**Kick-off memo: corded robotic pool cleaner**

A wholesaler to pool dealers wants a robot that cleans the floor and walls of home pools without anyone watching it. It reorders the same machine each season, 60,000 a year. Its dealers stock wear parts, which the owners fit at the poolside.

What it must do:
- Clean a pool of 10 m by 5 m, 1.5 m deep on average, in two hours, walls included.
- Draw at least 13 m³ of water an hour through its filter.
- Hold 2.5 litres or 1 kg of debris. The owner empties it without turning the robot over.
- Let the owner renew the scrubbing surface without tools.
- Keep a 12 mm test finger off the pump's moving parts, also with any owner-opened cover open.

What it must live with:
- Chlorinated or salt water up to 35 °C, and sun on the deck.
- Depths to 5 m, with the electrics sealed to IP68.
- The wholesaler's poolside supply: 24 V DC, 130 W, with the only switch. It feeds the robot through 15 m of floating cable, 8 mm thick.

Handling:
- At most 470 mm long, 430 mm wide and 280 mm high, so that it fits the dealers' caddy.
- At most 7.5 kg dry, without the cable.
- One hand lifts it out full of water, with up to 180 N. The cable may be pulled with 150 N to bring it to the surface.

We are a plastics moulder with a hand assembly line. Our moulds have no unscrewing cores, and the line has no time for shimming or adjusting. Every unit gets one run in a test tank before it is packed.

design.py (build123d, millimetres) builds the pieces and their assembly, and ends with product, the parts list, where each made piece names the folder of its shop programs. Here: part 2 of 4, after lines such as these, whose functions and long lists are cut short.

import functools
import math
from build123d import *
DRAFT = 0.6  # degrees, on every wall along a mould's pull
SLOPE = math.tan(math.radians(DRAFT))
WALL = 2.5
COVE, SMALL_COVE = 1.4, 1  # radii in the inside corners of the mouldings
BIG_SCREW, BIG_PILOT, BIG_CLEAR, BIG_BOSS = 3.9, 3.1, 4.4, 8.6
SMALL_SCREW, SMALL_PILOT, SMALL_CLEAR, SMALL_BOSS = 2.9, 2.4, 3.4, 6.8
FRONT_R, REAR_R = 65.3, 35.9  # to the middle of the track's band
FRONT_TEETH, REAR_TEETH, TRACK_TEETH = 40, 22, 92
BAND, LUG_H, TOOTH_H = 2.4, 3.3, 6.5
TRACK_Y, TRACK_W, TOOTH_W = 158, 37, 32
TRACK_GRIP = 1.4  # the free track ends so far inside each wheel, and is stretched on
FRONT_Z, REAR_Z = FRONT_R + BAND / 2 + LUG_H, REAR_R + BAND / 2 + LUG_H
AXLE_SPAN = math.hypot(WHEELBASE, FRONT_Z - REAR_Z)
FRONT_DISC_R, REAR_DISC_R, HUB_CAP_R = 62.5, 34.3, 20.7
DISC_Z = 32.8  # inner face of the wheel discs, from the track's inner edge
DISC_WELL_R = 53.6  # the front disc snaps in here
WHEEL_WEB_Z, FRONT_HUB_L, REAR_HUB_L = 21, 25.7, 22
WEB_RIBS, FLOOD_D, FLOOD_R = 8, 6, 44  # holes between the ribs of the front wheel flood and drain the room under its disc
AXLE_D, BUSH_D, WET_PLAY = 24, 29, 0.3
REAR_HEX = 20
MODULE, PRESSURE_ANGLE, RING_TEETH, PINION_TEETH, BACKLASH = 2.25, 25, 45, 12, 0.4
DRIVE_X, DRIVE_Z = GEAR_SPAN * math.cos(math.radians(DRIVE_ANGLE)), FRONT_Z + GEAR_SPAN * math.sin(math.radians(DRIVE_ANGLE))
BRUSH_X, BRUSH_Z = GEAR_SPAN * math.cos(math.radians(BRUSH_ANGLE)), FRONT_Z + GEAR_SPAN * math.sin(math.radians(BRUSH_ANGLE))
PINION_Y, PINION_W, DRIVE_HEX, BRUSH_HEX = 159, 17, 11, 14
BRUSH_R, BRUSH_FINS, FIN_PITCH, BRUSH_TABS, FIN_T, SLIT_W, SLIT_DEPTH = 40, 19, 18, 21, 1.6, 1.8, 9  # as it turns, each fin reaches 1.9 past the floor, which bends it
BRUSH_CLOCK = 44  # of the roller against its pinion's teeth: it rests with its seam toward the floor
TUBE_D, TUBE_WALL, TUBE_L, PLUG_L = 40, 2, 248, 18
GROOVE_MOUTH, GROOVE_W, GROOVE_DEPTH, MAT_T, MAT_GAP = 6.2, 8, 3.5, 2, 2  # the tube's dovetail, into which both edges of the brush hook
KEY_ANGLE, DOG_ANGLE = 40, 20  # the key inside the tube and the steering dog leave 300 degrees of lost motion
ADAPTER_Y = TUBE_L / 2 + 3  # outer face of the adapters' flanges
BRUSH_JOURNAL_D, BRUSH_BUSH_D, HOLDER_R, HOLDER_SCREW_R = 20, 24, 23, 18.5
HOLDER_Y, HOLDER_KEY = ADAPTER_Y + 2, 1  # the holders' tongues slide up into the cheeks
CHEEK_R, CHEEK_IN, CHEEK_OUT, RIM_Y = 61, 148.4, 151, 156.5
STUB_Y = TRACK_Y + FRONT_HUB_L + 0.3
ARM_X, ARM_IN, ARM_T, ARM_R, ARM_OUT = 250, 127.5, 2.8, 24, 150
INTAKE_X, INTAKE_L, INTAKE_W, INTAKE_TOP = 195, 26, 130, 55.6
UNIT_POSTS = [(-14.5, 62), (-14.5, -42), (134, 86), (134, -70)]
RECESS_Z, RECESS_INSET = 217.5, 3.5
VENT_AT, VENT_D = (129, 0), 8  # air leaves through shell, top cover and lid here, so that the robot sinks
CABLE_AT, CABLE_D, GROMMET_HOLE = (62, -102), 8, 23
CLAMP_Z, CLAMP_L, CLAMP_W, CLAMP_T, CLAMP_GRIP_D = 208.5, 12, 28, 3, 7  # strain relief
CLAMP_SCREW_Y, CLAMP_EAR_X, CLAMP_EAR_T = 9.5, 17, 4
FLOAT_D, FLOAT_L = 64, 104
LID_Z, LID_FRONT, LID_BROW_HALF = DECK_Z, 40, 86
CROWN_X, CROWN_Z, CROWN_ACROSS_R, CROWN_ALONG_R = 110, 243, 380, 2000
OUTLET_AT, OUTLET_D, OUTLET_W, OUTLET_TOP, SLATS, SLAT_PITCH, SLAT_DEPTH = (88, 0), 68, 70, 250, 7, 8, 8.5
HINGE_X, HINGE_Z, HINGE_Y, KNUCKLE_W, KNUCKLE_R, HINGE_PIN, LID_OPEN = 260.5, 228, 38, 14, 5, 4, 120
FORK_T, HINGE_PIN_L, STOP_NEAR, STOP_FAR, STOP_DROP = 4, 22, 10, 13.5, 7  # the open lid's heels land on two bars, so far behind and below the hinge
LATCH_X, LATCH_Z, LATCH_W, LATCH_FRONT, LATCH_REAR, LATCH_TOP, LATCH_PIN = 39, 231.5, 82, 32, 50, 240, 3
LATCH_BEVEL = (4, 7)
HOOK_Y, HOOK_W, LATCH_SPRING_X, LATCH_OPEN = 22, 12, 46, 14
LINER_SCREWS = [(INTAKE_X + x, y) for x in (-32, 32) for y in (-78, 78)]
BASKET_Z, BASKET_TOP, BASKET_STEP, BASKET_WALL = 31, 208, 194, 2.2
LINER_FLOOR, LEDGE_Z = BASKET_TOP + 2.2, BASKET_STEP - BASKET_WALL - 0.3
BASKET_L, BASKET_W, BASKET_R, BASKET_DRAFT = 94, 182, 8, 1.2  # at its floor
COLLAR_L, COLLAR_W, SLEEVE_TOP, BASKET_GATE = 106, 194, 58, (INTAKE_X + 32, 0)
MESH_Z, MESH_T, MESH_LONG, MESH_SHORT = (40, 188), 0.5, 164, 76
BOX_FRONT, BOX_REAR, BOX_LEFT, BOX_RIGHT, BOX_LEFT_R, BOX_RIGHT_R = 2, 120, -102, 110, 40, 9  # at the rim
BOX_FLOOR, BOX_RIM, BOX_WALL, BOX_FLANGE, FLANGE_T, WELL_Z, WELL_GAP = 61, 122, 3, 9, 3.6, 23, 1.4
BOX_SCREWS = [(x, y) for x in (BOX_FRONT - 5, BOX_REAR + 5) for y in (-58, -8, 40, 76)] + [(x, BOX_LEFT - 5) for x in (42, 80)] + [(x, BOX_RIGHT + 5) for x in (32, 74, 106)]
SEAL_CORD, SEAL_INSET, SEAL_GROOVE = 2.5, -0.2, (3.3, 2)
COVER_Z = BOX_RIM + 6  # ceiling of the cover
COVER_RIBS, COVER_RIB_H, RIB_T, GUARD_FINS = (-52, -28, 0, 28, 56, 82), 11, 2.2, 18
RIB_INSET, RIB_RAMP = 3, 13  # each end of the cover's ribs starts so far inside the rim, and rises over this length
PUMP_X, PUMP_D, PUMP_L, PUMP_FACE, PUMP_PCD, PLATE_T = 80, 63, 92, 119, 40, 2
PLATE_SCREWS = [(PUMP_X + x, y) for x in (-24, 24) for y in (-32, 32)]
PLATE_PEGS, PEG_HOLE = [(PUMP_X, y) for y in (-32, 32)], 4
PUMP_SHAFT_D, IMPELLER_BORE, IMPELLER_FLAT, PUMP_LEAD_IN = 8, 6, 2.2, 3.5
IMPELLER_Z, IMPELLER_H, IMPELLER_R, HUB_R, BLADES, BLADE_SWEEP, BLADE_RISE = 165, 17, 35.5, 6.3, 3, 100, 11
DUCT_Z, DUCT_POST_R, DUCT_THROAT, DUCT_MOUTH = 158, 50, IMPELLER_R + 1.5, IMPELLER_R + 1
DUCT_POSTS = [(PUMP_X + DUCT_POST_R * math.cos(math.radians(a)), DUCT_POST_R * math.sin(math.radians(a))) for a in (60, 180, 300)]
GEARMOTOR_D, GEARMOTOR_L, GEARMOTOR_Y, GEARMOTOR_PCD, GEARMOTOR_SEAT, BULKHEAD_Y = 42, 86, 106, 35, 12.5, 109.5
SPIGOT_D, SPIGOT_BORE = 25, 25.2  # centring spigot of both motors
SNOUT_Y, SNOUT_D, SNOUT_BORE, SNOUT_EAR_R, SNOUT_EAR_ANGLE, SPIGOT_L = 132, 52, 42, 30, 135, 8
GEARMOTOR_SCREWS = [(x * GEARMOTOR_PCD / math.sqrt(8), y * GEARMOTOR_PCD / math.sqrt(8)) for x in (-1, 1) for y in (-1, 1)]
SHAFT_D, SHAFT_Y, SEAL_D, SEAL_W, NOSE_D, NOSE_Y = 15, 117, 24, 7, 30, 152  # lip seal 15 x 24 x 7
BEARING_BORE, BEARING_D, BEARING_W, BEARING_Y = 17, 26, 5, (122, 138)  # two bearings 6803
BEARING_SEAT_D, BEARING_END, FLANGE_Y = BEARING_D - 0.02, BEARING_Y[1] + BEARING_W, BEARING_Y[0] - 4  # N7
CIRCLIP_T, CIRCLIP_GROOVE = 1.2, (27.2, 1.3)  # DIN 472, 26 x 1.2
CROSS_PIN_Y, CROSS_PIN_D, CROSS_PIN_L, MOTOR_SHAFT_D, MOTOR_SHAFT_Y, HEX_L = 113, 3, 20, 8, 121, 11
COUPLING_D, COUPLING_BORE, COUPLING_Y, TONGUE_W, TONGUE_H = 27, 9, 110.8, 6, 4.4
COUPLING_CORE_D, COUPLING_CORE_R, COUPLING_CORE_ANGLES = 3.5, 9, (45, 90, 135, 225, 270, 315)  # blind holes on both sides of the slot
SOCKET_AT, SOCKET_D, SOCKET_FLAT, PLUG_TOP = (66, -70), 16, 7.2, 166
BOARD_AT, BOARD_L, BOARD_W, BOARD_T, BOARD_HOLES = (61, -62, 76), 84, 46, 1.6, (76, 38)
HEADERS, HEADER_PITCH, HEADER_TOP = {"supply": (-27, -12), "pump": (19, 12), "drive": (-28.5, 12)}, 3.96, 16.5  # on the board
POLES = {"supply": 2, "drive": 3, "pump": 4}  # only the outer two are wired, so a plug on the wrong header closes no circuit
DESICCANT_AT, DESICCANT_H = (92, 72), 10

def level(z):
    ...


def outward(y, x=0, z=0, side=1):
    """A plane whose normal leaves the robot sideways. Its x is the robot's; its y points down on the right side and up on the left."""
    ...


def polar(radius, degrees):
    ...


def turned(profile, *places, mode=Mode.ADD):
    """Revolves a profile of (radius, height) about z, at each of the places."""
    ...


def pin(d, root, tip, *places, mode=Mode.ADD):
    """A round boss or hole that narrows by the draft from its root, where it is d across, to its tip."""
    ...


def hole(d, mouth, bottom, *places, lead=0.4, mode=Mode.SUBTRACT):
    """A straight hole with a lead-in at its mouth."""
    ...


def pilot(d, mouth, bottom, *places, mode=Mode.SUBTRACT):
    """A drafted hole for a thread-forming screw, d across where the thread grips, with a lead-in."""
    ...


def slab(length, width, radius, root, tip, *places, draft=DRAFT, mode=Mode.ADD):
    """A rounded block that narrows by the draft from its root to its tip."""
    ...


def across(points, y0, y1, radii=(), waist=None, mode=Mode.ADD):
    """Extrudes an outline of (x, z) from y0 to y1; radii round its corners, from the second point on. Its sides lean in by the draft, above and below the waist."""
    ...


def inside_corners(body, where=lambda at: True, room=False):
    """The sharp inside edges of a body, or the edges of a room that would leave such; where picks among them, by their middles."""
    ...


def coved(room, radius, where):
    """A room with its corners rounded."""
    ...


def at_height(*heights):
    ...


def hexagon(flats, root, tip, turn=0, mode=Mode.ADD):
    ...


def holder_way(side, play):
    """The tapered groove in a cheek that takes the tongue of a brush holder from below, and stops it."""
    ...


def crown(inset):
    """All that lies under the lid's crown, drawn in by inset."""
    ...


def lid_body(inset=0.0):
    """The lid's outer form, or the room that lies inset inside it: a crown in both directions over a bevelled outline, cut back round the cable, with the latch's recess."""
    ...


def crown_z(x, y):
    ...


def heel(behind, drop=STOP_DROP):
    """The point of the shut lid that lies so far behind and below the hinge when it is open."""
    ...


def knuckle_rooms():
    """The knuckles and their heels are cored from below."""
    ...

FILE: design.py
@functools.cache
def make_lid():
    waist = CROWN_Z - 3
    with BuildPart() as edges:
        slab(LID_FRONT - LATCH_FRONT, LATCH_W - 7, 0, LID_Z, LID_Z + WALL, ((LID_FRONT + LATCH_FRONT) / 2 + WALL + 0.1, 0), draft=0)  # tongue under the latch
        for side in (-1, 1):  # knuckles with their heels, lugs of the latch
            y = side * HINGE_Y
            across([(HINGE_X - 4.6, HINGE_Z - 4.5), (HINGE_X, HINGE_Z - 4.5), (HINGE_X + 4.5, HINGE_Z - 2), heel(3.5), heel(STOP_FAR + 1.2), heel(STOP_FAR + 1.2, 2), (HINGE_X - 16, HINGE_Z + 7.2),
                    (HINGE_X - 7, LID_Z + 0.6), (HINGE_X - 5, LID_Z + 0.6)], y - KNUCKLE_W / 2, y + KNUCKLE_W / 2, (3, 3, 2, 1.2, 2), HINGE_Z - 2)
            y = side * (LATCH_W / 2 - 4)
            across([(LATCH_X - 4, LID_Z + 1), (LATCH_X - 3.6, LATCH_Z + 3.6), (LATCH_X + 3.6, LATCH_Z + 3.6), (LATCH_X + 6, LID_Z + 1)], y, y - side * 4, (3.3, 3.3), LID_Z + 1)
    with BuildPart() as fittings:
        slab(OUTLET_W + 2, OUTLET_W + 2, 14, waist, OUTLET_TOP, OUTLET_AT, draft=8)  # the outlet's hump
        fillet(fittings.faces().sort_by(Axis.Z)[-1].edges(), 2)
        for x, y in LINER_SCREWS:
            pin(SMALL_BOSS + 0.4, crown_z(x, y) - 1.3, LINER_FLOOR, (x, y))
        pin(4, LID_Z + 1, LID_Z + WALL + 3, (LATCH_SPRING_X, 0))  # spring seat
    with BuildPart() as openings:
        slab(OUTLET_W - 3, OUTLET_W - 3, 11.5, LID_Z, waist, OUTLET_AT, draft=1)
        add(coved(slab(OUTLET_W - 3.7, OUTLET_W - 3.7, 11.1, waist, OUTLET_TOP - WALL, OUTLET_AT, draft=6, mode=Mode.PRIVATE)[0], SMALL_COVE, at_height(OUTLET_TOP - WALL)))
        for k in range(SLATS):  # grille
            y = (k - (SLATS - 1) / 2) * SLAT_PITCH
            slab(OUTLET_W - (20 if k in (0, SLATS - 1) else 10), SLAT_PITCH - 2, 2, OUTLET_TOP + 0.1, OUTLET_TOP - WALL - 0.1, (OUTLET_AT[0], y), draft=3)
        for side in (-1, 1):
            hole(HINGE_PIN + 0.25, HINGE_Y + KNUCKLE_W / 2, HINGE_Y - KNUCKLE_W / 2 - 1, outward(0, HINGE_X, HINGE_Z, side).location, mode=Mode.ADD)
            hole(LATCH_PIN - 0.05, LATCH_W / 2 - 4, LATCH_W / 2 - 9, outward(0, LATCH_X, LATCH_Z, side).location, mode=Mode.ADD)
        for x, y in LINER_SCREWS:
            pilot(SMALL_PILOT, LINER_FLOOR, crown_z(x, y) - 3, (x, y), mode=Mode.ADD)
        pin(VENT_D - 3, CROWN_Z + 1, CROWN_Z - WALL - 1, VENT_AT)
        add(knuckle_rooms())
    with BuildPart() as fins:  # deepen the slats and tie them together
        root, tip = OUTLET_TOP - WALL + 0.1, OUTLET_TOP - SLAT_DEPTH
        slab(OUTLET_W - 3, 2.1, 0, root, tip, *((OUTLET_AT[0], (k - (SLATS - 2) / 2) * SLAT_PITCH) for k in range(SLATS - 1)))
        slab(2.1, OUTLET_W - 3, 0, root + 0.4, tip + 0.2, OUTLET_AT)
    with BuildPart() as room:
        add(lid_body(WALL))
        slab(OUTLET_W + 2, OUTLET_W + 2, 14, waist + 1, LID_Z - 2, OUTLET_AT, draft=1, mode=Mode.SUBTRACT)  # the outlet's collar
    with BuildPart() as part:
        add([lid_body(), edges.part])
        add(coved(room.part, SMALL_COVE, lambda at: at.Z > LID_Z), mode=Mode.SUBTRACT)
        add(fittings.part)
        fillet(inside_corners(part.part, lambda at: any(math.hypot(at.X - x, at.Y - y) < SMALL_BOSS for x, y in LINER_SCREWS)), SMALL_COVE)
        fillet(inside_corners(part.part, lambda at: at_height(LID_Z + WALL)(at) and at.X > LATCH_REAR), SMALL_COVE / 2)  # under the latch
        add(openings.part, mode=Mode.SUBTRACT)
        add(fins.part)
    return part.part


def latch_sole(x, rise=0.0):
    """A point on the underside of the latch's cheeks, which lies flat on the lid when the latch is open."""
    cos, sin = polar(1, LATCH_OPEN)
    return x, LATCH_Z + (LID_Z + WALL - LATCH_Z + (x - LATCH_X) * sin) / cos + rise


def latch_bevel(inset=0.0):
    """The plane of the bevel along the latch's brow, drawn in by inset; its normal points outward."""
    back, down = LATCH_BEVEL
    return Plane(origin=(LATCH_FRONT, 0, LATCH_TOP - down), z_dir=(-down, 0, back)).offset(-inset)


def latch_room():
    room = slab(40, LATCH_W - 2 * WALL - 0.6, 0, LID_Z + 1.5, LATCH_TOP - WALL, (LATCH_FRONT + WALL + 20, 0), mode=Mode.PRIVATE)[0]
    return split(room, latch_bevel(WALL - 0.3), keep=Keep.BOTTOM, mode=Mode.PRIVATE)


@functools.cache
def make_latch():
    """A rocker: a thumb on its tail swings the two hooks forward, out from under the top cover."""
    catch = RECESS_Z - 0.5
    with BuildPart() as part:
        slab(LATCH_REAR - LATCH_FRONT, LATCH_W, 2.5, LID_Z + 1.5, LATCH_TOP, ((LATCH_REAR + LATCH_FRONT) / 2, 0))
        fillet(part.faces().sort_by(Axis.Z)[-1].edges(), 2)
        split(bisect_by=latch_bevel(), keep=Keep.BOTTOM)
        across([(LATCH_X - 4, LID_Z), latch_sole(LATCH_X - 4), latch_sole(LATCH_REAR + 1), (LATCH_REAR + 1, LID_Z)], -LATCH_W, LATCH_W, mode=Mode.SUBTRACT)
        add(latch_room(), mode=Mode.SUBTRACT)
        fillet(inside_corners(part.part, lambda at: at.Z > LATCH_Z - 5), SMALL_COVE)
        pin(4, LATCH_TOP - 1, LATCH_TOP - WALL - 3, (LATCH_SPRING_X, 0))  # spring seat
        for side in (-1, 1):
            back = LATCH_FRONT + WALL
            across([(LATCH_FRONT, LID_Z + 1.5), (LATCH_FRONT + 0.1, catch - 4), (back - 0.6, catch - 4), (back + 1.9, catch - 0.7), (back + 1.9, catch), (back, catch), (back, LID_Z + 1.5)], side * HOOK_Y - HOOK_W / 2, side * HOOK_Y + HOOK_W / 2)
            hole(LATCH_PIN + 0.25, LATCH_W / 2, LATCH_W / 2 - 4, outward(0, LATCH_X, LATCH_Z, side).location, lead=0.2)
    return part.part


@functools.cache
def make_lid_liner():
    """A tray under the lid that shuts the basket and holds the float. Suction draws its flange onto the shell; two holes let the basket's air out."""
    with BuildPart() as part:
        slab(COLLAR_L - 1.4, COLLAR_W - 1.4, BASKET_R + 3, LID_Z, BASKET_TOP + 0.2, (INTAKE_X, 0), draft=3)
        slab(COLLAR_L + 7, COLLAR_W + 7, BASKET_R + 7.5, LID_Z, RECESS_Z + 0.1, (INTAKE_X, 0), draft=3)
        slab(COLLAR_L - 5.4, COLLAR_W - 5.4, BASKET_R + 1, LID_Z, LINER_FLOOR, (INTAKE_X, 0), draft=3, mode=Mode.SUBTRACT)
        fillet(inside_corners(part.part), SMALL_COVE)
        hole(SMALL_CLEAR, LINER_FLOOR, BASKET_TOP, *LINER_SCREWS, lead=0.2)
        hole(4, LINER_FLOOR, BASKET_TOP, *((INTAKE_X, side * 84) for side in (-1, 1)), lead=0.1)
    return part.part


@functools.cache
def make_lid_float():
    """A frame that fits between liner and crown and rights the robot; it is wider on the side of the gearmotor."""
    with BuildPart() as part:
        slab(COLLAR_L - 8, 144, 8, 0, CROWN_Z - LINER_FLOOR, draft=2)
        add(Pos(-INTAKE_X, 0, -LINER_FLOOR) * crown(WALL + 0.2), mode=Mode.INTERSECT)
        fillet(part.faces().sort_by(Axis.Z)[-1].edges(), 3)
        for width, y in ((54, -33), (36, 24)):
            slab(64, width, 8, CROWN_Z - LINER_FLOOR, 0, (0, y), draft=2, mode=Mode.SUBTRACT)
    return part.part


@functools.cache
def make_grommet():
    neck = GROMMET_HOLE / 2
    with BuildPart() as part:
        turned([(CABLE_D / 2, -WALL - 2.5), (neck - 1, -WALL - 2.5), (neck + 0.8, -WALL - 0.6), (neck + 0.8, -WALL), (neck, -WALL), (neck, 0), (neck + 3, 0), (neck + 2.5, 1.6), (CABLE_D / 2 + 3, 2.6), (CABLE_D / 2 + 1.6, 5), (CABLE_D / 2, 5)])
    return part.part


@functools.cache
def make_cable_clamp():
    """Half of the strain relief; its y runs along the cable. Two ribs squeeze the jacket, and the ear hands the pull to the shell."""
    along, bore, grip, end = Rot(-90, 0, 0), CABLE_D / 2 + 0.1, CLAMP_GRIP_D / 2, CLAMP_L / 2
    with BuildPart() as part:
        turned([(0, 0.1 - end), (bore + 0.6, 0.1 - end), (bore + 2.4, 0.6 - end), (bore + 2.4, end - 0.6), (bore + 0.6, end - 0.1), (0, end - 0.1)], along)
        split(bisect_by=Plane.XY, keep=Keep.TOP)
        slab(CLAMP_W, CLAMP_L, 2, 0, CLAMP_T)
        pin(SMALL_BOSS, CLAMP_T - 1, 11, (CLAMP_SCREW_Y, 0))
        slab(9, CLAMP_EAR_T, 0, bore + 0.4, CLAMP_EAR_X + 4, draft=0.5)
        ribs = [point for at in (-2.5, 2.5) for point in ((bore, at - 1.1), (grip, at - 0.4), (grip, at + 0.4), (bore, at + 1.1))]
        turned([(0, -end - 0.1), (bore + 0.9, -end - 0.1), (bore, 1 - end), *ribs, (bore, end - 1), (bore + 0.9, end + 0.1), (0, end + 0.1)], along, mode=Mode.SUBTRACT)
        pilot(SMALL_PILOT, 0, 11.5, (CLAMP_SCREW_Y, 0))
        hole(SMALL_CLEAR, CLAMP_T, 0, (-CLAMP_SCREW_Y, 0), lead=0.2)
        hole(SMALL_CLEAR, CLAMP_EAR_T, -CLAMP_EAR_T, Pos(0, 0, CLAMP_EAR_X) * along)
    return part.part


@functools.cache
def make_cable_float():
    """Its bore narrows at the waist and grips the cable."""
    half, bore = FLOAT_L / 2, CABLE_D / 2
    with BuildPart() as part:
        with BuildSketch(Plane.XZ):
            with BuildLine():
                Spline((bore + 4, -half), (FLOAT_D * 0.36, -half * 0.66), (FLOAT_D / 2, 0), (FLOAT_D * 0.38, half * 0.66), (bore + 5, half), tangents=((1, 0.7), (-1, 0.6)))
                Polyline((bore + 5, half), (bore + 0.6, half), (bore - 0.2, 0), (bore + 0.6, -half), (bore + 4, -half))
            make_face()
        revolve(axis=Axis.Z)
    return part.part


# ---------------------------------------------------------------- running gear; z of each piece points outward from the track's inner edge

TRACK_SPAN = AXLE_SPAN - 2 * TRACK_GRIP
TRACK_ANGLE = math.degrees(math.asin((FRONT_R - REAR_R) / TRACK_SPAN))


def along_track(s):
    """The place on the middle of the band s teeth from the front apex; its x runs along the band and its y points inward."""
    front_arc, rear_arc = FRONT_R * math.radians(90 + TRACK_ANGLE), REAR_R * math.radians(90 - TRACK_ANGLE)
    run = polar(TRACK_SPAN, TRACK_ANGLE)[0]
    half = front_arc + run + rear_arc
    s *= 2 * half / TRACK_TEETH
    side, s = (1, s) if s <= half else (-1, 2 * half - s)
    if s <= front_arc:
        angle, (x, y) = 180 + math.degrees(s / FRONT_R), polar(FRONT_R, 180 + math.degrees(s / FRONT_R))
    elif s <= front_arc + run:
        angle = 270 + TRACK_ANGLE
        x, y = (a + b for a, b in zip(polar(FRONT_R, angle), polar(s - front_arc, TRACK_ANGLE)))
    else:
        angle = 360 - math.degrees((half - s) / REAR_R)
        x, y = TRACK_SPAN + polar(REAR_R, angle)[0], polar(REAR_R, angle)[1]
    return Location((x, side * y, 0), side * angle + 90)


def track_loop(offset_by):
    front, rear = FRONT_R + offset_by, REAR_R + offset_by
    ends = [[(x + polar(r, 90 - TRACK_ANGLE)[0], side * polar(r, 90 - TRACK_ANGLE)[1]) for side in (1, -1)] for x, r in ((0, front), (TRACK_SPAN, rear))]
    with BuildSketch() as loop:
        with BuildLine():
            ThreePointArc(ends[0][0], (-front, 0), ends[0][1])
            Line(ends[0][1], ends[1][1])
            ThreePointArc(ends[1][1], (TRACK_SPAN + rear, 0), ends[1][0])
            Line(ends[1][0], ends[0][0])
        make_face()
    return loop.sketch


@functools.cache
def make_track():
    """Polyurethane of 90 Shore A, at its free length: 5.6 shorter than its way round the wheels, which pulls each run with about 13 N."""
    with BuildPart() as part:
        with BuildSketch():
            add(track_loop(BAND / 2))
            add(track_loop(-BAND / 2), mode=Mode.SUBTRACT)
            with Locations(*(along_track(k) for k in range(1, TRACK_TEETH, 2))):
                tip = -BAND / 2 - LUG_H
                Polygon((-4.4, -0.3), (-1.2, tip), (1.2, tip), (4.4, -0.3), align=None)
        extrude(amount=TRACK_W)
        with BuildSketch():
            with Locations(*(along_track(k) for k in range(TRACK_TEETH))):
                tip = BAND / 2 + TOOTH_H
                Polygon((-2, 0), (2, 0), (1.5, tip - 0.6), (0.9, tip), (-0.9, tip), (-1.5, tip - 0.6), align=None)
        extrude(amount=TOOTH_W)
    return part.part


def drum(radius, teeth, width, depth):
    """A wheel's drum, with ribs between which the track's teeth lie. It narrows toward the chassis."""
    def section(z, less):
        tip, root = radius - BAND / 2 - less, radius - BAND / 2 - depth - less
        flank = lambda r, half: math.degrees((half - less) / r)
        corners = ((root, -flank(root, width / 2)), (tip, -flank(tip, width / 2 - 0.1)), (tip, flank(tip, width / 2 - 0.1)), (root, flank(root, width / 2)))
        return Wire.make_polygon([(*polar(r, (k + 0.5) * 360 / teeth + angle), z) for k in range(teeth) for r, angle in corners])
    return Solid.make_loft([section(0, DISC_Z * SLOPE), section(DISC_Z, 0)], ruled=True)


def gear(teeth, tip, root, thicker, z0, z1, phase=0.0):
    """Involute teeth that narrow by the draft from z0 to z1. tip and root are in modules from the pitch circle."""
    pitch = MODULE * teeth / 2
    base = pitch * math.cos(math.radians(PRESSURE_ANGLE))
    involute = lambda r: (lambda a: math.tan(a) - a)(math.acos(min(base / r, 1)))

    def section(z, less):
        radii = [pitch - root * MODULE + (root + tip) * MODULE * k / 4 - less for k in range(5)]
        half = [math.degrees((math.pi * MODULE / 2 + thicker - 2 * less) / (2 * pitch) + involute(pitch) - involute(r + less)) for r in radii]
        edges = []
        for k in range(teeth):
            middle = phase + k * 360 / teeth
            up, down = ([Vector(*polar(r, middle + s * a), z) for r, a in zip(radii, half)] for s in (-1, 1))
            after = Vector(*polar(radii[0], middle + 360 / teeth - half[0]), z)
            edges += [Edge.make_spline(up, parameters=list(range(5))), Edge.make_line(up[-1], down[-1]), Edge.make_spline(down[::-1], parameters=list(range(5))), Edge.make_line(down[0], after)]
        return Wire(edges)
    return Solid.make_loft([section(z0, 0), section(z1, abs(z1 - z0) * SLOPE)], ruled=True)


@functools.cache
def make_front_wheel():
    well, bore = DISC_WELL_R, BUSH_D / 2 + WET_PLAY / 2
    with BuildPart() as part:
        add(drum(FRONT_R, FRONT_TEETH, 3.4, TOOTH_H + 1.6))
        add(gear(RING_TEETH, 1.2, 0.9, BACKLASH / 2, 0, WHEEL_WEB_Z), mode=Mode.SUBTRACT)
        top = WHEEL_WEB_Z + WALL
        turned([(0, top), (well - 0.06, top), (well, DISC_Z - 4.4), (well - 0.5, DISC_Z - 4.4), (well - 0.47, DISC_Z - 2), (well + 0.2, DISC_Z), (0, DISC_Z)], mode=Mode.SUBTRACT)
        turned([(0, 1), (bore + 2.4, 1), (bore + 2.7, top - 1), (bore + 2.5, FRONT_HUB_L), (0, FRONT_HUB_L)])
        with BuildSketch(level(top - 0.5)):
            with PolarLocations(33, WEB_RIBS):
                Rectangle(34, 1.8)
        extrude(amount=2.4, taper=2)
        hole(FLOOD_D, top, WHEEL_WEB_Z, *(polar(FLOOD_R, (k + 0.5) * 360 / WEB_RIBS) for k in range(WEB_RIBS)))
        turned([(0, 0), (bore + 0.6, 1), (bore, 1.6), (bore - 24 * SLOPE, FRONT_HUB_L), (0, FRONT_HUB_L)], mode=Mode.SUBTRACT)
    return part.part


@functools.cache
def make_wheel_disc():
    """The plain face of a front wheel; its rim keeps the track on."""
    skirt = DISC_WELL_R - 0.5
    with BuildPart() as part:
        with BuildSketch(Plane.XZ):
            with BuildLine():
                face = TRACK_W - 1.8
                Polyline((FRONT_DISC_R - 8.5, face), (2.6, face), (1.6, face - 0.7), (0, face - 0.7), (0, DISC_Z + 0.2), (skirt - 2.2, DISC_Z + 0.2), (skirt - 2, DISC_Z - 7.5), (skirt - 0.4, DISC_Z - 7.5),
                         (skirt + 0.45, DISC_Z - 5.4), (skirt + 0.45, DISC_Z - 4.5), (skirt - 0.05, DISC_Z - 4.5), (skirt - 0.01, DISC_Z), (FRONT_DISC_R, DISC_Z + 0.1), (FRONT_DISC_R - 0.1, TRACK_W - 1.6))
                RadiusArc((FRONT_DISC_R - 0.1, TRACK_W - 1.6), (FRONT_DISC_R - 1.8, TRACK_W), -1.8)
                Line((FRONT_DISC_R - 1.8, TRACK_W), (FRONT_DISC_R - 5.5, TRACK_W))
                Spline((FRONT_DISC_R - 5.5, TRACK_W), (FRONT_DISC_R - 8.5, face), tangents=((-1, -0.3), (-1, -0.3)))
            make_face()
        revolve(axis=Axis.Z)
        fillet(inside_corners(part.part, at_height(DISC_Z + 0.2)), COVE)
        fillet(inside_corners(part.part, at_height(DISC_Z)), COVE / 2)
    return part.part


@functools.cache
def make_rear_wheel():
    inner, well, web = REAR_R - BAND / 2 - TOOTH_H - 2.6, HUB_CAP_R + 0.3, REAR_HUB_L - WALL
    with BuildPart() as part:
        add(drum(REAR_R, REAR_TEETH, 3.4, TOOTH_H + 0.4))
        turned([(0, DISC_Z), (REAR_DISC_R, DISC_Z), (REAR_DISC_R - 0.1, TRACK_W - 1), (REAR_DISC_R - 1, TRACK_W), (0, TRACK_W)])
        turned([(0, REAR_HUB_L), (well + 0.13, REAR_HUB_L), (well + 0.2, 27.5), (well - 0.27, 27.5), (well - 0.24, 29.5), (well, 30.2), (well + 0.05, 32.6), (well + 5, 33.6), (REAR_DISC_R - 4.6, TRACK_W), (0, TRACK_W)], mode=Mode.SUBTRACT)
        turned([(0, 0), (inner - 0.2, 0), (inner - 0.55, 30.6), (well + 2.3, 30.2), (well + 2.1, web), (0, web)], mode=Mode.SUBTRACT)
        hexagon(REAR_HEX + 5.6, web + 1, 0.5)
        hexagon(REAR_HEX + 0.2, 0.5, REAR_HUB_L, mode=Mode.SUBTRACT)
    return part.part


@functools.cache
def make_hub_cap():
    r, top = HUB_CAP_R, 34.4
    foot = REAR_HUB_L + 0.1  # the skirt seats on the wheel's web
    with BuildPart() as part:
        turned([(0, top - 0.2), (7.6, top - 0.2), (8, top), (r - 0.9, top), (r - 0.07, top - 0.8), (r, 27.4), (r + 0.4, 27.4), (r + 0.4, 26.6), (r - 0.4, 24.6), (r - 0.45, foot), (r - 1.6, foot), (r - 1.8, top - 2), (0, top - 2)])
        split(bisect_by=Plane.YZ.offset(r + 0.02), keep=Keep.BOTTOM)  # a flat on the bead keeps the gate's vestige off the wheel
        slab(2, 5, 0, top + 0.1, top - 1.2, *(Location((0, s * r, 0), 90) for s in (-1, 1)), mode=Mode.SUBTRACT)  # pry slots
    return part.part


@functools.cache
def make_retaining_plate():
    with BuildPart() as part:
        turned([(0, 0), (BUSH_D / 2 + 2.5, 0), (BUSH_D / 2 + 2.4, 2), (BUSH_D / 2 + 1.9, WALL), (0, WALL)])
        hole(BIG_CLEAR, WALL, 0, lead=0.2)
    return part.part


@functools.cache
def make_front_bush():
    """Keyed to the stub axle; the wheel runs on its outside and against its flange."""
    start, end = RIM_Y - TRACK_Y, STUB_Y - TRACK_Y
    bore = lambda z: AXLE_D / 2 + WET_PLAY / 2 - (z + TRACK_Y - CHEEK_IN - 0.3) * SLOPE
    with BuildPart() as part:
        turned([(bore(start) + 0.4, start), (BUSH_D / 2 + 3, start), (BUSH_D / 2 + 3, 0.8), (BUSH_D / 2, 0.8), (BUSH_D / 2 - 24 * SLOPE, end - 0.8), (BUSH_D / 2 - 0.8, end - 0.1), (bore(end), end - 0.1), (bore(start), start + 0.4)])
        slab(3, 3.8, 0, end - 0.1, end - 3.6, (11.5, 0), (-11.5, 0))
    return part.part


@functools.cache
def make_rear_bush():
    """Pushed into the arm on its ribs, where it locks the journal in the keyhole."""
    start, end = ARM_IN + 1 - TRACK_Y, RIM_Y - 0.5 - TRACK_Y
    bore = lambda z: AXLE_D / 2 + WET_PLAY / 2 - (z + TRACK_Y - ADAPTER_Y) * SLOPE
    seat = lambda z: BUSH_D / 2 + 0.3 - (end - z) * SLOPE
    with BuildPart() as part:
        turned([(bore(start) + 0.4, start), (seat(start) - 0.6, start), (seat(end) - 0.5, end), (BUSH_D / 2 + 3, end), (BUSH_D / 2 + 3, end + 1.8), (bore(end + 1.8), end + 1.8), (bore(start), start + 0.4)])
        with BuildPart() as ribs:
            turned([(AXLE_D / 2 + 1, start + 1), (seat(start) - 0.5, start + 1), (seat(start + 3) + 0.03, start + 3), (seat(end) + 0.03, end), (AXLE_D / 2 + 1, end)])
            slab(4, 3.4, 0, end + 1, start, *PolarLocations(BUSH_D / 2, 16).locations, mode=Mode.INTERSECT)
    return part.part


KEY_FACE = TUBE_D / 2 - GROOVE_DEPTH - TUBE_WALL  # of the key inside the tube, from its axis

def wedge(angle, start, grow=0.0):
    """A sector about +y with radial flanks, from start outward; all its sides are moved out by grow."""
    cos, sin = polar(1, angle / 2)
    with BuildSketch() as section:
        Polygon(*((s * (y * sin + grow) / cos, y) for s, y in ((-1, start - grow), (1, start - grow), (1, TUBE_D), (-1, TUBE_D))), align=None)
    return section.sketch


def keyed_ring(inset):
    """The roller tube's bore with its key, drawn in by inset."""
    with BuildSketch() as section:
        Circle(TUBE_D / 2 - TUBE_WALL - inset)
        add(wedge(KEY_ANGLE, KEY_FACE, inset), mode=Mode.SUBTRACT)
    return section.sketch


def dovetail(inset=0.0):
    """The groove along the roller tube, drawn in by inset."""
    floor, mouth = TUBE_D / 2 - GROOVE_DEPTH + inset, TUBE_D / 2 + 1
    with BuildSketch() as section:
        Polygon((inset - GROOVE_W / 2, floor), (GROOVE_W / 2 - inset, floor), (GROOVE_MOUTH / 2 - inset / 2, mouth), (inset / 2 - GROOVE_MOUTH / 2, mouth), align=None)
    return section.sketch


@functools.cache
def make_roller_tube():
    """One extruded section serves as the brush's core and as the rear cross tube."""
    with BuildPart() as part:
        with BuildSketch():
            Circle(TUBE_D / 2)
            add([keyed_ring(0), dovetail()], mode=Mode.SUBTRACT)
        extrude(amount=TUBE_L / 2, both=True)
    return part.part


def adapter_flange(play=0.0):
    """z of all adapters is the robot's y."""
    turned([(0, TUBE_L / 2 + play), (TUBE_D / 2 + 2.5, TUBE_L / 2 + play), (TUBE_D / 2 + 2.5 - 2.2 * SLOPE, ADAPTER_Y - 0.8), (TUBE_D / 2 + 1.6, ADAPTER_Y), (0, ADAPTER_Y)])


def adapter_plug():
    """The flange and the keyed hollow plug that the driving adapters share."""
    end, less = TUBE_L / 2, PLUG_L * SLOPE
    adapter_flange()
    loft([level(end) * keyed_ring(0.05), level(end - PLUG_L) * keyed_ring(0.05 + less)], ruled=True)
    loft([level(end - PLUG_L) * keyed_ring(2.4), level(end) * keyed_ring(2.4 + less)], ruled=True, mode=Mode.SUBTRACT)
    slab(4.6, 6, 0, end - PLUG_L, ADAPTER_Y, *((s * (TUBE_D / 2 - TUBE_WALL - 1.7), 0) for s in (-1, 1)), mode=Mode.SUBTRACT)  # the tube floods and drains here


def rear_journal():
    """The journal and the hexagon for a rear wheel."""
    top = TRACK_Y + REAR_HUB_L
    pin(AXLE_D, ADAPTER_Y, TRACK_Y + 0.5)
    hexagon(REAR_HEX, TRACK_Y + 0.5, top)
    pin(AXLE_D - 5.4, TUBE_L / 2, TRACK_Y - 2.2, mode=Mode.SUBTRACT)
    pin(4.4, top, TRACK_Y + 0.5, *(polar(6.9, 60 * k) for k in range(6)), mode=Mode.SUBTRACT)
    pilot(BIG_PILOT, top, TRACK_Y + 0.5)


@functools.cache
def make_rear_adapter():
    with BuildPart() as part:
        adapter_plug()
        rear_journal()
    return part.part


@functools.cache
def make_steering_adapter():
    end, less, outer, core = TUBE_L / 2 + WET_PLAY, PLUG_L * SLOPE, TUBE_D / 2, KEY_FACE - 0.4
    turn = Rot(0, 0, (KEY_ANGLE + DOG_ANGLE) / 2 - 180)  # against the key, as when the robot drives forward
    with BuildPart() as dog:
        loft([level(z) * wedge(DOG_ANGLE, core - 1.2, -inset) for z, inset in ((end, 0.15), (end - PLUG_L + 0.2, 0.15 + less))], ruled=True)
        pin(TUBE_D - 2 * TUBE_WALL - 0.6, end + 1, end - PLUG_L, mode=Mode.INTERSECT)
    with BuildPart() as part:
        adapter_flange(WET_PLAY)
        turned([(outer + WET_PLAY / 2, end), (outer + 2.5, end), (outer + 2.4, end - 10), (outer + 0.9, end - 10), (outer + WET_PLAY / 2 + 0.1, end - 9)])
        turned([(core - 2.6, end), (core, end), (core - less, end - PLUG_L), (core - 2.6 + less, end - PLUG_L)])
        add(turn * dog.part)
        slab(3, 6, 0, end, ADAPTER_Y, *(turn * Pos(s * (core + 2), 0) for s in (-1, 1)), mode=Mode.SUBTRACT)  # the tube floods and drains here
        rear_journal()
    return part.part


@functools.cache
def make_brush_adapter():
    top, floor = CHEEK_IN - 1.4, ADAPTER_Y + 4
    with BuildPart() as part:
        adapter_plug()
        pin(BRUSH_JOURNAL_D, ADAPTER_Y, top)
        hexagon(BRUSH_HEX + 0.2, top, floor, mode=Mode.SUBTRACT)
        pin(BRUSH_JOURNAL_D - 5, TUBE_L / 2, floor - WALL, mode=Mode.SUBTRACT)
        pin(BIG_BOSS - 0.6, floor - WALL, floor - 15)
        pilot(BIG_PILOT, floor, floor - 16)
    return part.part


@functools.cache
def make_brush_bush():
    start, end = ADAPTER_Y + 0.3, CHEEK_IN - 2
    bore = lambda z: BRUSH_JOURNAL_D / 2 + WET_PLAY / 2 - (z - ADAPTER_Y) * SLOPE
    with BuildPart() as part:
        turned([(bore(start) + 0.4, start), (BRUSH_BUSH_D / 2 + 3, start), (BRUSH_BUSH_D / 2 + 3, HOLDER_Y), (BRUSH_BUSH_D / 2 + 0.03, HOLDER_Y),
                (BRUSH_BUSH_D / 2 + 0.03 - (end - 0.5 - HOLDER_Y) * SLOPE, end - 0.5), (BRUSH_BUSH_D / 2 - 0.6, end), (bore(end), end), (bore(start), start + 0.4)])
    return part.part


def holder_place(side):
    return Plane(origin=(BRUSH_X, 0, BRUSH_Z), x_dir=(-side, 0, 0), z_dir=(0, side, 0)).location


@functools.cache
def make_brush_holder():
    """A cup that lies against the cheek, with two tongues in its groove. z is the robot's y, and its y points up."""
    top = CHEEK_IN + HOLDER_KEY + 0.2
    seat = Plane(origin=(0, FRONT_Z - CHEEK_R - BRUSH_Z, CHEEK_IN), z_dir=(0, SLOPE, 1))
    screws = [(s * HOLDER_SCREW_R, 0) for s in (-1, 1)]
    with BuildPart() as tongues:
        add(holder_place(1).inverse() * holder_way(1, 0))
        turned([(HOLDER_R - 2.15, top), (HOLDER_R - 0.15, top), (HOLDER_R - 0.1, top - 2.4), (HOLDER_R - 2.2, top - 2.4)], mode=Mode.INTERSECT)
    with BuildPart() as part:
        pin(2 * HOLDER_R, top, HOLDER_Y)
        fillet(part.faces().sort_by(Axis.Z)[0].edges(), 2)
        turned([(BRUSH_BUSH_D / 2 + 2, top), (HOLDER_R - 2.2, top), (HOLDER_R - 2.5, HOLDER_Y + WALL), (BRUSH_BUSH_D / 2 + 2.3, HOLDER_Y + WALL)], mode=Mode.SUBTRACT)
        fillet(inside_corners(part.part), SMALL_COVE)
        slab(8, BIG_BOSS - 1.4, 0, HOLDER_Y + 1, top, *((0.96 * x, y) for x, y in screws))
        pin(BRUSH_BUSH_D, HOLDER_Y, top, mode=Mode.SUBTRACT)
        pilot(BIG_PILOT, top, HOLDER_Y + WALL, *screws)
        split(bisect_by=seat, keep=Keep.BOTTOM)
        add(tongues.part)
    return part.part


@functools.cache
def make_brush():
    """A mat with fins that are slit into tabs. It wraps round the tube and its edges hook into the groove, so that it is changed in place, without tools."""
    pitch = (TUBE_L + SLIT_W) / BRUSH_TABS
    with BuildPart() as fin:
        with BuildSketch(Plane.XZ):
            with Locations(((TUBE_D / 2 + 1 + BRUSH_R) / 2, 0)):
                Rectangle(BRUSH_R - TUBE_D / 2 - 1, TUBE_L)
            with Locations((BRUSH_R, 0)), GridLocations(0, pitch, 1, BRUSH_TABS - 1):
                Rectangle(2 * SLIT_DEPTH, SLIT_W, mode=Mode.SUBTRACT)
        extrude(amount=FIN_T / 2, both=True)
    with BuildPart() as part:
        with BuildSketch():
            Circle(TUBE_D / 2 + MAT_T)
            Circle(TUBE_D / 2 - 0.2, mode=Mode.SUBTRACT)  # stretched by 1%
            add(dovetail(0.1))
            Rectangle(MAT_GAP, TUBE_D, align=(Align.CENTER, Align.MIN), mode=Mode.SUBTRACT)
        extrude(amount=TUBE_L / 2, both=True)
        with PolarLocations(0, BRUSH_FINS, 90 + FIN_PITCH, BRUSH_FINS * FIN_PITCH):  # none stands on the seam, where the thumbs press
            add(fin.part)
    return part.part


@functools.cache
def make_drive_pinion():
    with BuildPart() as part:
        add(gear(PINION_TEETH, 1, 1.2, -BACKLASH / 2, 0, PINION_W))
        hexagon(DRIVE_HEX + 0.3, 0, HEX_L, mode=Mode.SUBTRACT)
        slab(1.8, 3.4, 0.8, 0, HEX_L - 1, *PolarLocations(8.4, 6, 30).locations, mode=Mode.SUBTRACT)  # cores the wall behind each flat
        pin(15, PINION_W, HEX_L + WALL, mode=Mode.SUBTRACT)
        hole(4.5, HEX_L + WALL, HEX_L, lead=0.2)
    return part.part


@functools.cache
def make_brush_pinion():
    """Its round stem passes through the cheek and ends in a hexagon in the brush's adapter."""
    foot = ADAPTER_Y + 4 - PINION_Y
    shoulder = CHEEK_IN - 1.4 - PINION_Y
    with BuildPart() as part:
        add(gear(PINION_TEETH, 1, 1.2, -BACKLASH / 2, 0, PINION_W))
        pin(BRUSH_JOURNAL_D - 3.4, 0, shoulder + 0.3)
        hexagon(BRUSH_HEX, shoulder + 0.3, foot, BRUSH_CLOCK)
        turned([(0, PINION_W), (7.6, PINION_W), (7.4, WALL), (5.2, WALL - 0.5), (4.5, foot + WALL), (0, foot + WALL)], mode=Mode.SUBTRACT)
        hole(BIG_CLEAR, foot + WALL, foot, lead=0.2)
    return part.part


# ---------------------------------------------------------------- motor unit

def box_plan(z, inset):
    """The motor box's outline at its rim, drawn in by inset."""
    with BuildSketch(level(z)) as plan:
        with Locations(((BOX_FRONT + BOX_REAR) / 2, (BOX_LEFT + BOX_RIGHT) / 2)):
            Rectangle(BOX_REAR - BOX_FRONT - 2 * inset, BOX_RIGHT - BOX_LEFT - 2 * inset)
        left, right = plan.vertices().group_by(Axis.Y)
        fillet(left, BOX_LEFT_R - inset)
        fillet(plan.vertices().group_by(Axis.Y)[-1], BOX_RIGHT_R - inset)
    return plan.sketch


def box_block(root, tip, inset, mode=Mode.ADD):
    return loft([box_plan(root, inset), box_plan(tip, inset + abs(tip - root) * SLOPE)], ruled=True, mode=mode)


def box_body(inset):
    """The motor box's outer form, or the room that lies inset inside it: a tub, bevelled over the brush, with a well for the pump motor."""
    toward_brush = Vector(BRUSH_X - DRIVE_X, 0, BRUSH_Z - DRIVE_Z).normalized()
    with BuildPart() as body:
        box_block(BOX_RIM, BOX_FLOOR + inset, inset)
        split(bisect_by=Plane(origin=Vector(DRIVE_X, 0, DRIVE_Z) + toward_brush * (SNOUT_D / 2 - 0.5 - inset), z_dir=toward_brush), keep=Keep.BOTTOM)
        pin(PUMP_D + 2 * (WELL_GAP + BOX_WALL - inset), BOX_FLOOR + inset + 1, WELL_Z + inset, (PUMP_X, 0))
    return body.part


def box_room():
    return coved(box_body(BOX_WALL), COVE, lambda at: at.Z < BOX_RIM - 1)


def snout_ears():
    return [polar(SNOUT_EAR_R, -SNOUT_EAR_ANGLE + turn) for turn in (0, 180)]


def board_holes():
    return [(x * BOARD_HOLES[0] / 2, y * BOARD_HOLES[1] / 2) for x in (-1, 1) for y in (-1, 1)]


def header_pins(name):
    x, y = HEADERS[name]
    return [(x + (k - (POLES[name] - 1) / 2) * HEADER_PITCH, y) for k in range(POLES[name])]


@functools.cache
def make_motor_box():
    drive, floor = outward(0, DRIVE_X, DRIVE_Z).location, BOX_FLOOR + BOX_WALL
    ears = [drive * Pos(*at) for at in snout_ears()]
    posts = [(BOARD_AT[0] + x, BOARD_AT[1] + y) for x, y in board_holes()]
    with BuildPart() as outside:
        add(box_body(0))
        box_block(BOX_RIM, BOX_RIM - FLANGE_T, -BOX_FLANGE)
        fillet(inside_corners(outside.part), COVE)
        for x, y in UNIT_POSTS:
            slab(20, 13, 6, BOX_RIM, BOX_RIM - FLANGE_T, (x + (4 if x < 0 else -4), y))
        pin(SMALL_BOSS, BOX_RIM - 1, BOX_RIM - 13, *BOX_SCREWS)
        slab(5.6, 7, 0, BOX_RIM - 1, BOX_RIM - 11, (BOX_SCREWS[-3][0], BOX_RIGHT + 1.5))
        pin(SNOUT_D, BOX_RIGHT - 10, SNOUT_Y, drive)
        pin(SMALL_BOSS + 2.6, BOX_RIGHT - 10, SNOUT_Y, *ears)
    with BuildPart() as inside:
        for x in (DRIVE_X - GEARMOTOR_SEAT, DRIVE_X + GEARMOTOR_SEAT):  # two ribs seat the gearmotor
            with BuildSketch(Plane.YZ.offset(x)):
                Polygon((BOX_RIGHT - 2, floor - 1), (GEARMOTOR_Y - 0.1, floor - 1), (GEARMOTOR_Y, DRIVE_Z - 21), (GEARMOTOR_Y, DRIVE_Z + 17), (BOX_RIGHT - 2, DRIVE_Z + 19), align=None)
            extrude(amount=3, both=True)
        add(box_body(1), mode=Mode.INTERSECT)
        pin(SMALL_BOSS, floor - 1, BOARD_AT[2], *posts)
        slab(33.6, 47.6, 6, floor - 1, floor + 8, DESICCANT_AT)  # cradle that keeps the desiccant off the motors
        slab(30, 44, 4.2, floor + 8, floor, DESICCANT_AT, mode=Mode.SUBTRACT)
    with BuildPart() as openings:
        box_block(BOX_RIM, BOX_RIM - SEAL_GROOVE[1], SEAL_INSET - SEAL_GROOVE[0] / 2)
        box_block(BOX_RIM - SEAL_GROOVE[1], BOX_RIM, SEAL_INSET + SEAL_GROOVE[0] / 2, mode=Mode.SUBTRACT)
        pilot(SMALL_PILOT, BOX_RIM, BOX_RIM - 11, *BOX_SCREWS, mode=Mode.ADD)
        hole(BIG_CLEAR, BOX_RIM, BOX_RIM - FLANGE_T, *UNIT_POSTS, lead=0.2, mode=Mode.ADD)
        pilot(SMALL_PILOT, BOARD_AT[2], floor + 1, *posts, mode=Mode.ADD)
        bore, spigot = SNOUT_BORE / 2, SPIGOT_BORE / 2
        turned([(0, GEARMOTOR_Y - 1), (spigot, GEARMOTOR_Y - 1), (spigot, BULKHEAD_Y), (bore - 0.3, BULKHEAD_Y), (bore - 0.1, SNOUT_Y - 3.4),
                (bore + 1.72, SNOUT_Y - 3.4), (bore + 1.76, SNOUT_Y - 0.5), (bore + 2.2, SNOUT_Y), (0, SNOUT_Y)], drive)  # with the seat of O-ring 41 x 2.5
        hole(SMALL_CLEAR, BULKHEAD_Y + 0.1, GEARMOTOR_Y - 1, *(drive * Pos(*at) for at in GEARMOTOR_SCREWS), lead=0.1, mode=Mode.ADD)
        pilot(SMALL_PILOT, SNOUT_Y, SNOUT_Y - 22, *ears, mode=Mode.ADD)
    with BuildPart() as part:
        add(outside.part)
        add(box_room(), mode=Mode.SUBTRACT)
        add(inside.part)
        add(openings.part, mode=Mode.SUBTRACT)
    return part.part


@functools.cache
def make_box_cover():
    """Its ribs carry the water's pressure at 5 m; a ring of fins keeps fingers out of the pump's inlet."""
    top, tower, front, rear = COVER_Z + BOX_WALL, COVER_Z + 12, BOX_FRONT + RIB_INSET, BOX_REAR - RIB_INSET
    fin = across([(IMPELLER_R - 11.5, top - 1), (DUCT_THROAT + 3.7, top - 1), (DUCT_THROAT + 3.3, DUCT_Z + 3.3), (DUCT_THROAT - 3, DUCT_Z + 3.3)], -RIB_T / 2, RIB_T / 2, waist=top - 1, mode=Mode.PRIVATE)
    with BuildPart() as part:
        box_block(BOX_RIM, BOX_RIM + BOX_WALL, -BOX_FLANGE)
        box_block(BOX_RIM, top, 2)
        box_block(BOX_RIM, BOX_RIM - 2, BOX_WALL + 0.3)  # spigot
        box_block(BOX_RIM - 2, COVER_Z, BOX_WALL + 2, mode=Mode.SUBTRACT)
        fillet(inside_corners(part.part, at_height(BOX_RIM + BOX_WALL, COVER_Z)), COVE)
        for y in COVER_RIBS:
            across([(front, top - 1), (front + RIB_RAMP, top + COVER_RIB_H), (rear - RIB_RAMP, top + COVER_RIB_H), (rear, top - 1)], y - RIB_T / 2, y + RIB_T / 2, waist=top - 1)
        fillet(inside_corners(part.part, at_height(top)), SMALL_COVE)
        with Locations((PUMP_X, 0)), PolarLocations(0, GUARD_FINS, 180 / GUARD_FINS):
            add(fin)
        slab(22, 3.4, 0, COVER_Z + 1, BOX_FLOOR + BOX_WALL + DESICCANT_H + 0.2, DESICCANT_AT, draft=1)  # keeps the desiccant in its cradle on a wall
        pin(SMALL_BOSS - 1, COVER_Z + 1, PUMP_FACE + PLATE_T, *PLATE_PEGS)
        pin(PEG_HOLE - 0.1, PUMP_FACE + PLATE_T, PUMP_FACE + 0.1, *PLATE_PEGS)  # centre the motor's shaft in its seal
        pin(SMALL_BOSS, COVER_Z + 1, PUMP_FACE + PLATE_T, *PLATE_SCREWS)
        fillet(inside_corners(part.part, at_height(COVER_Z)), SMALL_COVE)
        pilot(SMALL_PILOT, PUMP_FACE + PLATE_T, COVER_Z + 1.2, *PLATE_SCREWS)
        pin(SMALL_BOSS + 1, top - 1, DUCT_Z, *DUCT_POSTS)
        pilot(SMALL_PILOT, DUCT_Z, DUCT_Z - 9, *DUCT_POSTS)
        pin(3.8, COVER_Z, DUCT_Z - 11, *DUCT_POSTS, mode=Mode.SUBTRACT)
        pin(25.4, top - 1, tower, (PUMP_X, 0))
        turned([(0, COVER_Z), (9.5, COVER_Z), (9.4, tower - 9.5), (5, tower - 9.5), (5, tower - 7), (9.5, tower - 7), (9.5, tower - 0.5), (10, tower), (12.5, tower), (12.6, tower + 3), (0, tower + 3)], (PUMP_X, 0), mode=Mode.SUBTRACT)  # lip seal 8 x 19 x 7
        extrude(Pos(*SOCKET_AT, top) * flat_bore(SOCKET_D + 0.2, SOCKET_FLAT + 0.1), -BOX_WALL, mode=Mode.SUBTRACT)  # the flat keeps the socket from turning
        hole(SMALL_CLEAR, BOX_RIM + BOX_WALL, BOX_RIM, *BOX_SCREWS, lead=0.2)
    return part.part


@functools.cache
def make_drive_flange():
    """Plugs the box's snout and carries the output shaft's two bearings, in one bore, and its seal. z is the robot's y."""
    spigot, seat, seal, plate, tube = SNOUT_BORE / 2 - 0.25, BEARING_SEAT_D / 2, SEAL_D / 2, SNOUT_Y + BOX_WALL, BEARING_D / 2 + 2.6
    groove, groove_y = CIRCLIP_GROOVE[0] / 2, BEARING_Y[0] - CIRCLIP_GROOVE[1]
    with BuildPart() as part:
        turned([(0, SNOUT_Y - SPIGOT_L), (spigot - 0.7, SNOUT_Y - SPIGOT_L), (spigot - 0.06, SNOUT_Y - 7), (spigot, SNOUT_Y), (SNOUT_D / 2 - 0.3, SNOUT_Y), (SNOUT_D / 2 - 0.4, plate),
                (NOSE_D / 2 + 0.2, plate), (NOSE_D / 2, NOSE_Y - 1), (NOSE_D / 2 - 0.8, NOSE_Y), (0, NOSE_Y)])
        slab(2 * SNOUT_EAR_R + 9, 12, 5.5, SNOUT_Y, plate, Rot(0, 0, -SNOUT_EAR_ANGLE), draft=1.5)
        turned([(0, SNOUT_Y - SPIGOT_L), (spigot - 2.4, SNOUT_Y - SPIGOT_L), (spigot - 2.6, SNOUT_Y), (0, SNOUT_Y)], mode=Mode.SUBTRACT)
        pin(2 * tube, SNOUT_Y, FLANGE_Y)
        turned([(0, FLANGE_Y), (seat + 0.5, FLANGE_Y), (seat, FLANGE_Y + 0.5), (seat, groove_y), (groove, groove_y), (groove, BEARING_Y[0]), (seat, BEARING_Y[0]), (seat, BEARING_END), (seal - 1, BEARING_END),
                (seal - 1, NOSE_Y - SEAL_W), (seal, NOSE_Y - SEAL_W), (seal, NOSE_Y - 0.5), (seal + 0.5, NOSE_Y), (0, NOSE_Y)], mode=Mode.SUBTRACT)
        hole(SMALL_CLEAR, plate, SNOUT_Y, *snout_ears(), lead=0.2)
    return part.part


SHAFT_L, SHAFT_SEAT_D, SHAFT_COLLAR_D, SHAFT_END_D = PINION_Y + HEX_L - SHAFT_Y, BEARING_BORE + 0.01, 19.5, BEARING_BORE - 0.4  # m5, for the bearings
SHAFT_SEATS = [(y - SHAFT_Y, y + BEARING_W - SHAFT_Y) for y in BEARING_Y]
SHAFT_SLOT, SHAFT_SLOT_L, SHAFT_HEX_L, SHAFT_HEX_D = TONGUE_W + 0.1, TONGUE_H, HEX_L + 0.3, 12.6
SHAFT_LAND = (SHAFT_SEATS[1][1] + 1, SHAFT_L - SHAFT_HEX_L - 4.5)  # the seal climbs onto it over a cone of 15 degrees
SHAFT_TAP, SHAFT_TAP_L, SHAFT_DRILL_L = 4, 10, 13


@functools.cache
def make_output_shaft():
    """From z = 0: a slot for the coupling, a bearing seat on each side of a collar, the seal land, which is smaller than the seats, and a hexagon for the pinion."""
    seat, collar, land, end, tip = (d / 2 for d in (SHAFT_SEAT_D, SHAFT_COLLAR_D, SHAFT_D, SHAFT_END_D, SHAFT_HEX_D))
    (inner, inner_end), (outer, outer_end) = SHAFT_SEATS
    with BuildPart() as part:
        turned([(0, 0), (end - 0.5, 0), (end, 0.5), (end, inner - 0.6), (seat, inner), (seat, inner_end), (collar, inner_end), (collar, outer), (seat, outer), (seat, outer_end),
                (land, SHAFT_LAND[0]), (land, SHAFT_LAND[1]), (tip, SHAFT_L - SHAFT_HEX_L), (tip, SHAFT_L - 1), (tip - 1, SHAFT_L), (0, SHAFT_L)])
        with BuildSketch(level(SHAFT_L)):
            Circle(SHAFT_D)
            RegularPolygon(DRIVE_HEX / 2, 6, major_radius=False, mode=Mode.SUBTRACT)
        extrude(amount=-SHAFT_HEX_L, mode=Mode.SUBTRACT)
        hole(COUPLING_BORE, 0, SHAFT_SLOT_L)
        with BuildSketch():
            Rectangle(SHAFT_SLOT, SHAFT_COLLAR_D)
        extrude(amount=SHAFT_SLOT_L, mode=Mode.SUBTRACT)
        hole(SHAFT_TAP, SHAFT_L, SHAFT_L - SHAFT_TAP_L, lead=0.2)
        turned([(0, SHAFT_L), (1.65, SHAFT_L), (1.65, SHAFT_L - SHAFT_DRILL_L), (0, SHAFT_L - SHAFT_DRILL_L - 0.6)], mode=Mode.SUBTRACT)
    return part.part


@functools.cache
def make_coupling():
    """An Oldham ring: its slot slides on the gearmotor's cross pin and its tongue, square to that, in the output shaft. It passes torque only, over 0.5 of offset. z is the robot's y."""
    face, floor = SHAFT_Y - 0.2, CROSS_PIN_Y + CROSS_PIN_D / 2 + 0.2
    with BuildPart() as part:
        pin(COUPLING_D, face, COUPLING_Y)
        slab(TONGUE_W, SHAFT_END_D, 0.8, face, face + TONGUE_H)
        slot = slab(CROSS_PIN_L + 2, CROSS_PIN_D + 0.15, 1.2, COUPLING_Y, floor, mode=Mode.PRIVATE)  # the rim closes both ends, so that the pin can't spread it
        add(coved(slot, SMALL_COVE, at_height(floor)), mode=Mode.SUBTRACT)
        pin(COUPLING_CORE_D, COUPLING_Y, floor, *(polar(COUPLING_CORE_R, angle) for angle in COUPLING_CORE_ANGLES), mode=Mode.SUBTRACT)
        hole(COUPLING_BORE, COUPLING_Y, face + TONGUE_H, lead=0.2)
    return part.part


PLATE_L, PLATE_W, PLATE_R = 60, 76, 6


def plate_holes():
    """Diameter and place of each hole in the pump plate."""
    fixings = [(d, (x - PUMP_X, y)) for d, places in ((SMALL_CLEAR, PLATE_SCREWS), (PEG_HOLE, PLATE_PEGS)) for x, y in places]
    return [(SPIGOT_D + 0.1, (0, 0)), *((4.5, polar(PUMP_PCD / 2, 90 * k)) for k in range(4)), *fixings]


@functools.cache
def make_pump_plate():
    with BuildPart() as part:
        with BuildSketch():
            RectangleRounded(PLATE_L, PLATE_W, PLATE_R)
            for d, at in plate_holes():
                with Locations(at):
                    Circle(d / 2, mode=Mode.SUBTRACT)
        extrude(amount=PLATE_T)
    return part.part


def blade_z(turn):
    """Height of the middle of a blade, so many degrees from its leading edge; it steepens toward the trailing edge."""
    t = turn / BLADE_SWEEP
    return 3 + BLADE_RISE * t * (0.8 + 0.2 * t)


def flat_bore(d, flat):
    with BuildSketch() as section:
        Circle(d / 2)
        with Locations((flat + d / 2, 0)):
            Rectangle(d, d, mode=Mode.SUBTRACT)
    return section.sketch


@functools.cache
def make_impeller():
    """Three axial blades; it turns anticlockwise seen from above, and pushes the water up."""
    with BuildPart() as blade:
        for k in range(7):
            turn = BLADE_SWEEP * k / 6
            z, tip = blade_z(turn), IMPELLER_R - (2.5 if k == 0 else 0)
            with BuildSketch(Plane.XZ.rotated((0, 0, -turn))):
                Polygon((5, 0), (HUB_R + 0.1, 0), (HUB_R + 0.1 + 1.5 * z * SLOPE, z - 1.4), (tip, z - 0.8), (tip, z + 0.8), (5, z + 1.4), align=None)
        loft()
    with BuildPart() as part:
        turned([(0, 0), (HUB_R, 0), (HUB_R - 0.3, IMPELLER_H - 0.8), (HUB_R - 1.1, IMPELLER_H), (0, IMPELLER_H)])
        with PolarLocations(0, BLADES):
            add(blade.part)
        extrude(flat_bore(IMPELLER_BORE + 0.32, IMPELLER_FLAT + 0.16), IMPELLER_H - 3, taper=DRAFT, mode=Mode.SUBTRACT)
        hole(3.4, IMPELLER_H, IMPELLER_H - 3.2, lead=0.2)
    return part.part


@functools.cache
def make_duct():
    """Nowhere narrower than the impeller, which comes out through its mouth."""
    throat, mouth, top = DUCT_THROAT, DUCT_MOUTH, RECESS_Z - 0.2 - DUCT_Z
    ears = [(x - PUMP_X, y) for x, y in DUCT_POSTS]
    with BuildPart() as part:
        with BuildSketch(Plane.XZ):
            with BuildLine():
                Polyline((throat + 0.1, 7), (mouth, top), (mouth + 1.5, top), (mouth + 2.3, top - 1), (throat + WALL + 0.1, 7))
                Line((throat + WALL + 0.1, 7), (throat + 7.1, WALL))
                Polyline((throat + 7.1, WALL), (throat + 9, WALL), (throat + 9.03, 0), (throat + 7.1, 0))
                RadiusArc((throat + 7.1, 0), (throat + 0.1, 7), 7)
            make_face()
        revolve(axis=Axis.Z)
        slab(11, 11, 4.5, 0, WALL, *(Location(at, math.degrees(math.atan2(at[1], at[0]))) * Pos(-0.4, 0) for at in ears), draft=2)
        hole(SMALL_CLEAR, WALL, 0, *ears, lead=0.2)
        slab(4, 2.4, 0, 0, 3.7, *PolarLocations(throat + 2, GUARD_FINS, 180 / GUARD_FINS).locations, draft=5, mode=Mode.SUBTRACT)  # slots that hold the tops of the cover's fins
    return part.part


@functools.cache
def make_board():
    with BuildPart() as part:
        with BuildSketch():
            RectangleRounded(BOARD_L, BOARD_W, 3)
            with Locations(*board_holes()):
                Circle(1.6, mode=Mode.SUBTRACT)
            with Locations(*(at for name in HEADERS for at in header_pins(name))):  # pins of the JST VH headers
                Circle(0.85, mode=Mode.SUBTRACT)
        extrude(amount=BOARD_T)
    return part.part


# ---------------------------------------------------------------- basket, flaps and trim

def basket_grow(z):
    return 2 * (z - BASKET_Z) * math.tan(math.radians(BASKET_DRAFT))


def basket_wall(turn):
    """The inner face of a basket wall, at the middle of its mesh; its normal points outward, its y up."""
    z = sum(MESH_Z) / 2
    reach = ((BASKET_W if turn % 180 else BASKET_L) + basket_grow(z)) / 2 - BASKET_WALL
    return Pos(INTAKE_X, 0, z) * Rot(0, 0, turn) * Pos(reach, 0, 0) * Rot(0, BASKET_DRAFT, 0) * Plane.YZ.location


@functools.cache
def mesh(width):
    with BuildPart() as part:
        with BuildSketch():
            RectangleRounded(width, MESH_Z[1] - MESH_Z[0], 3)
        extrude(amount=MESH_T)
    return part.part


def make_long_mesh():
    return mesh(MESH_LONG)


def make_short_mesh():
    return mesh(MESH_SHORT)
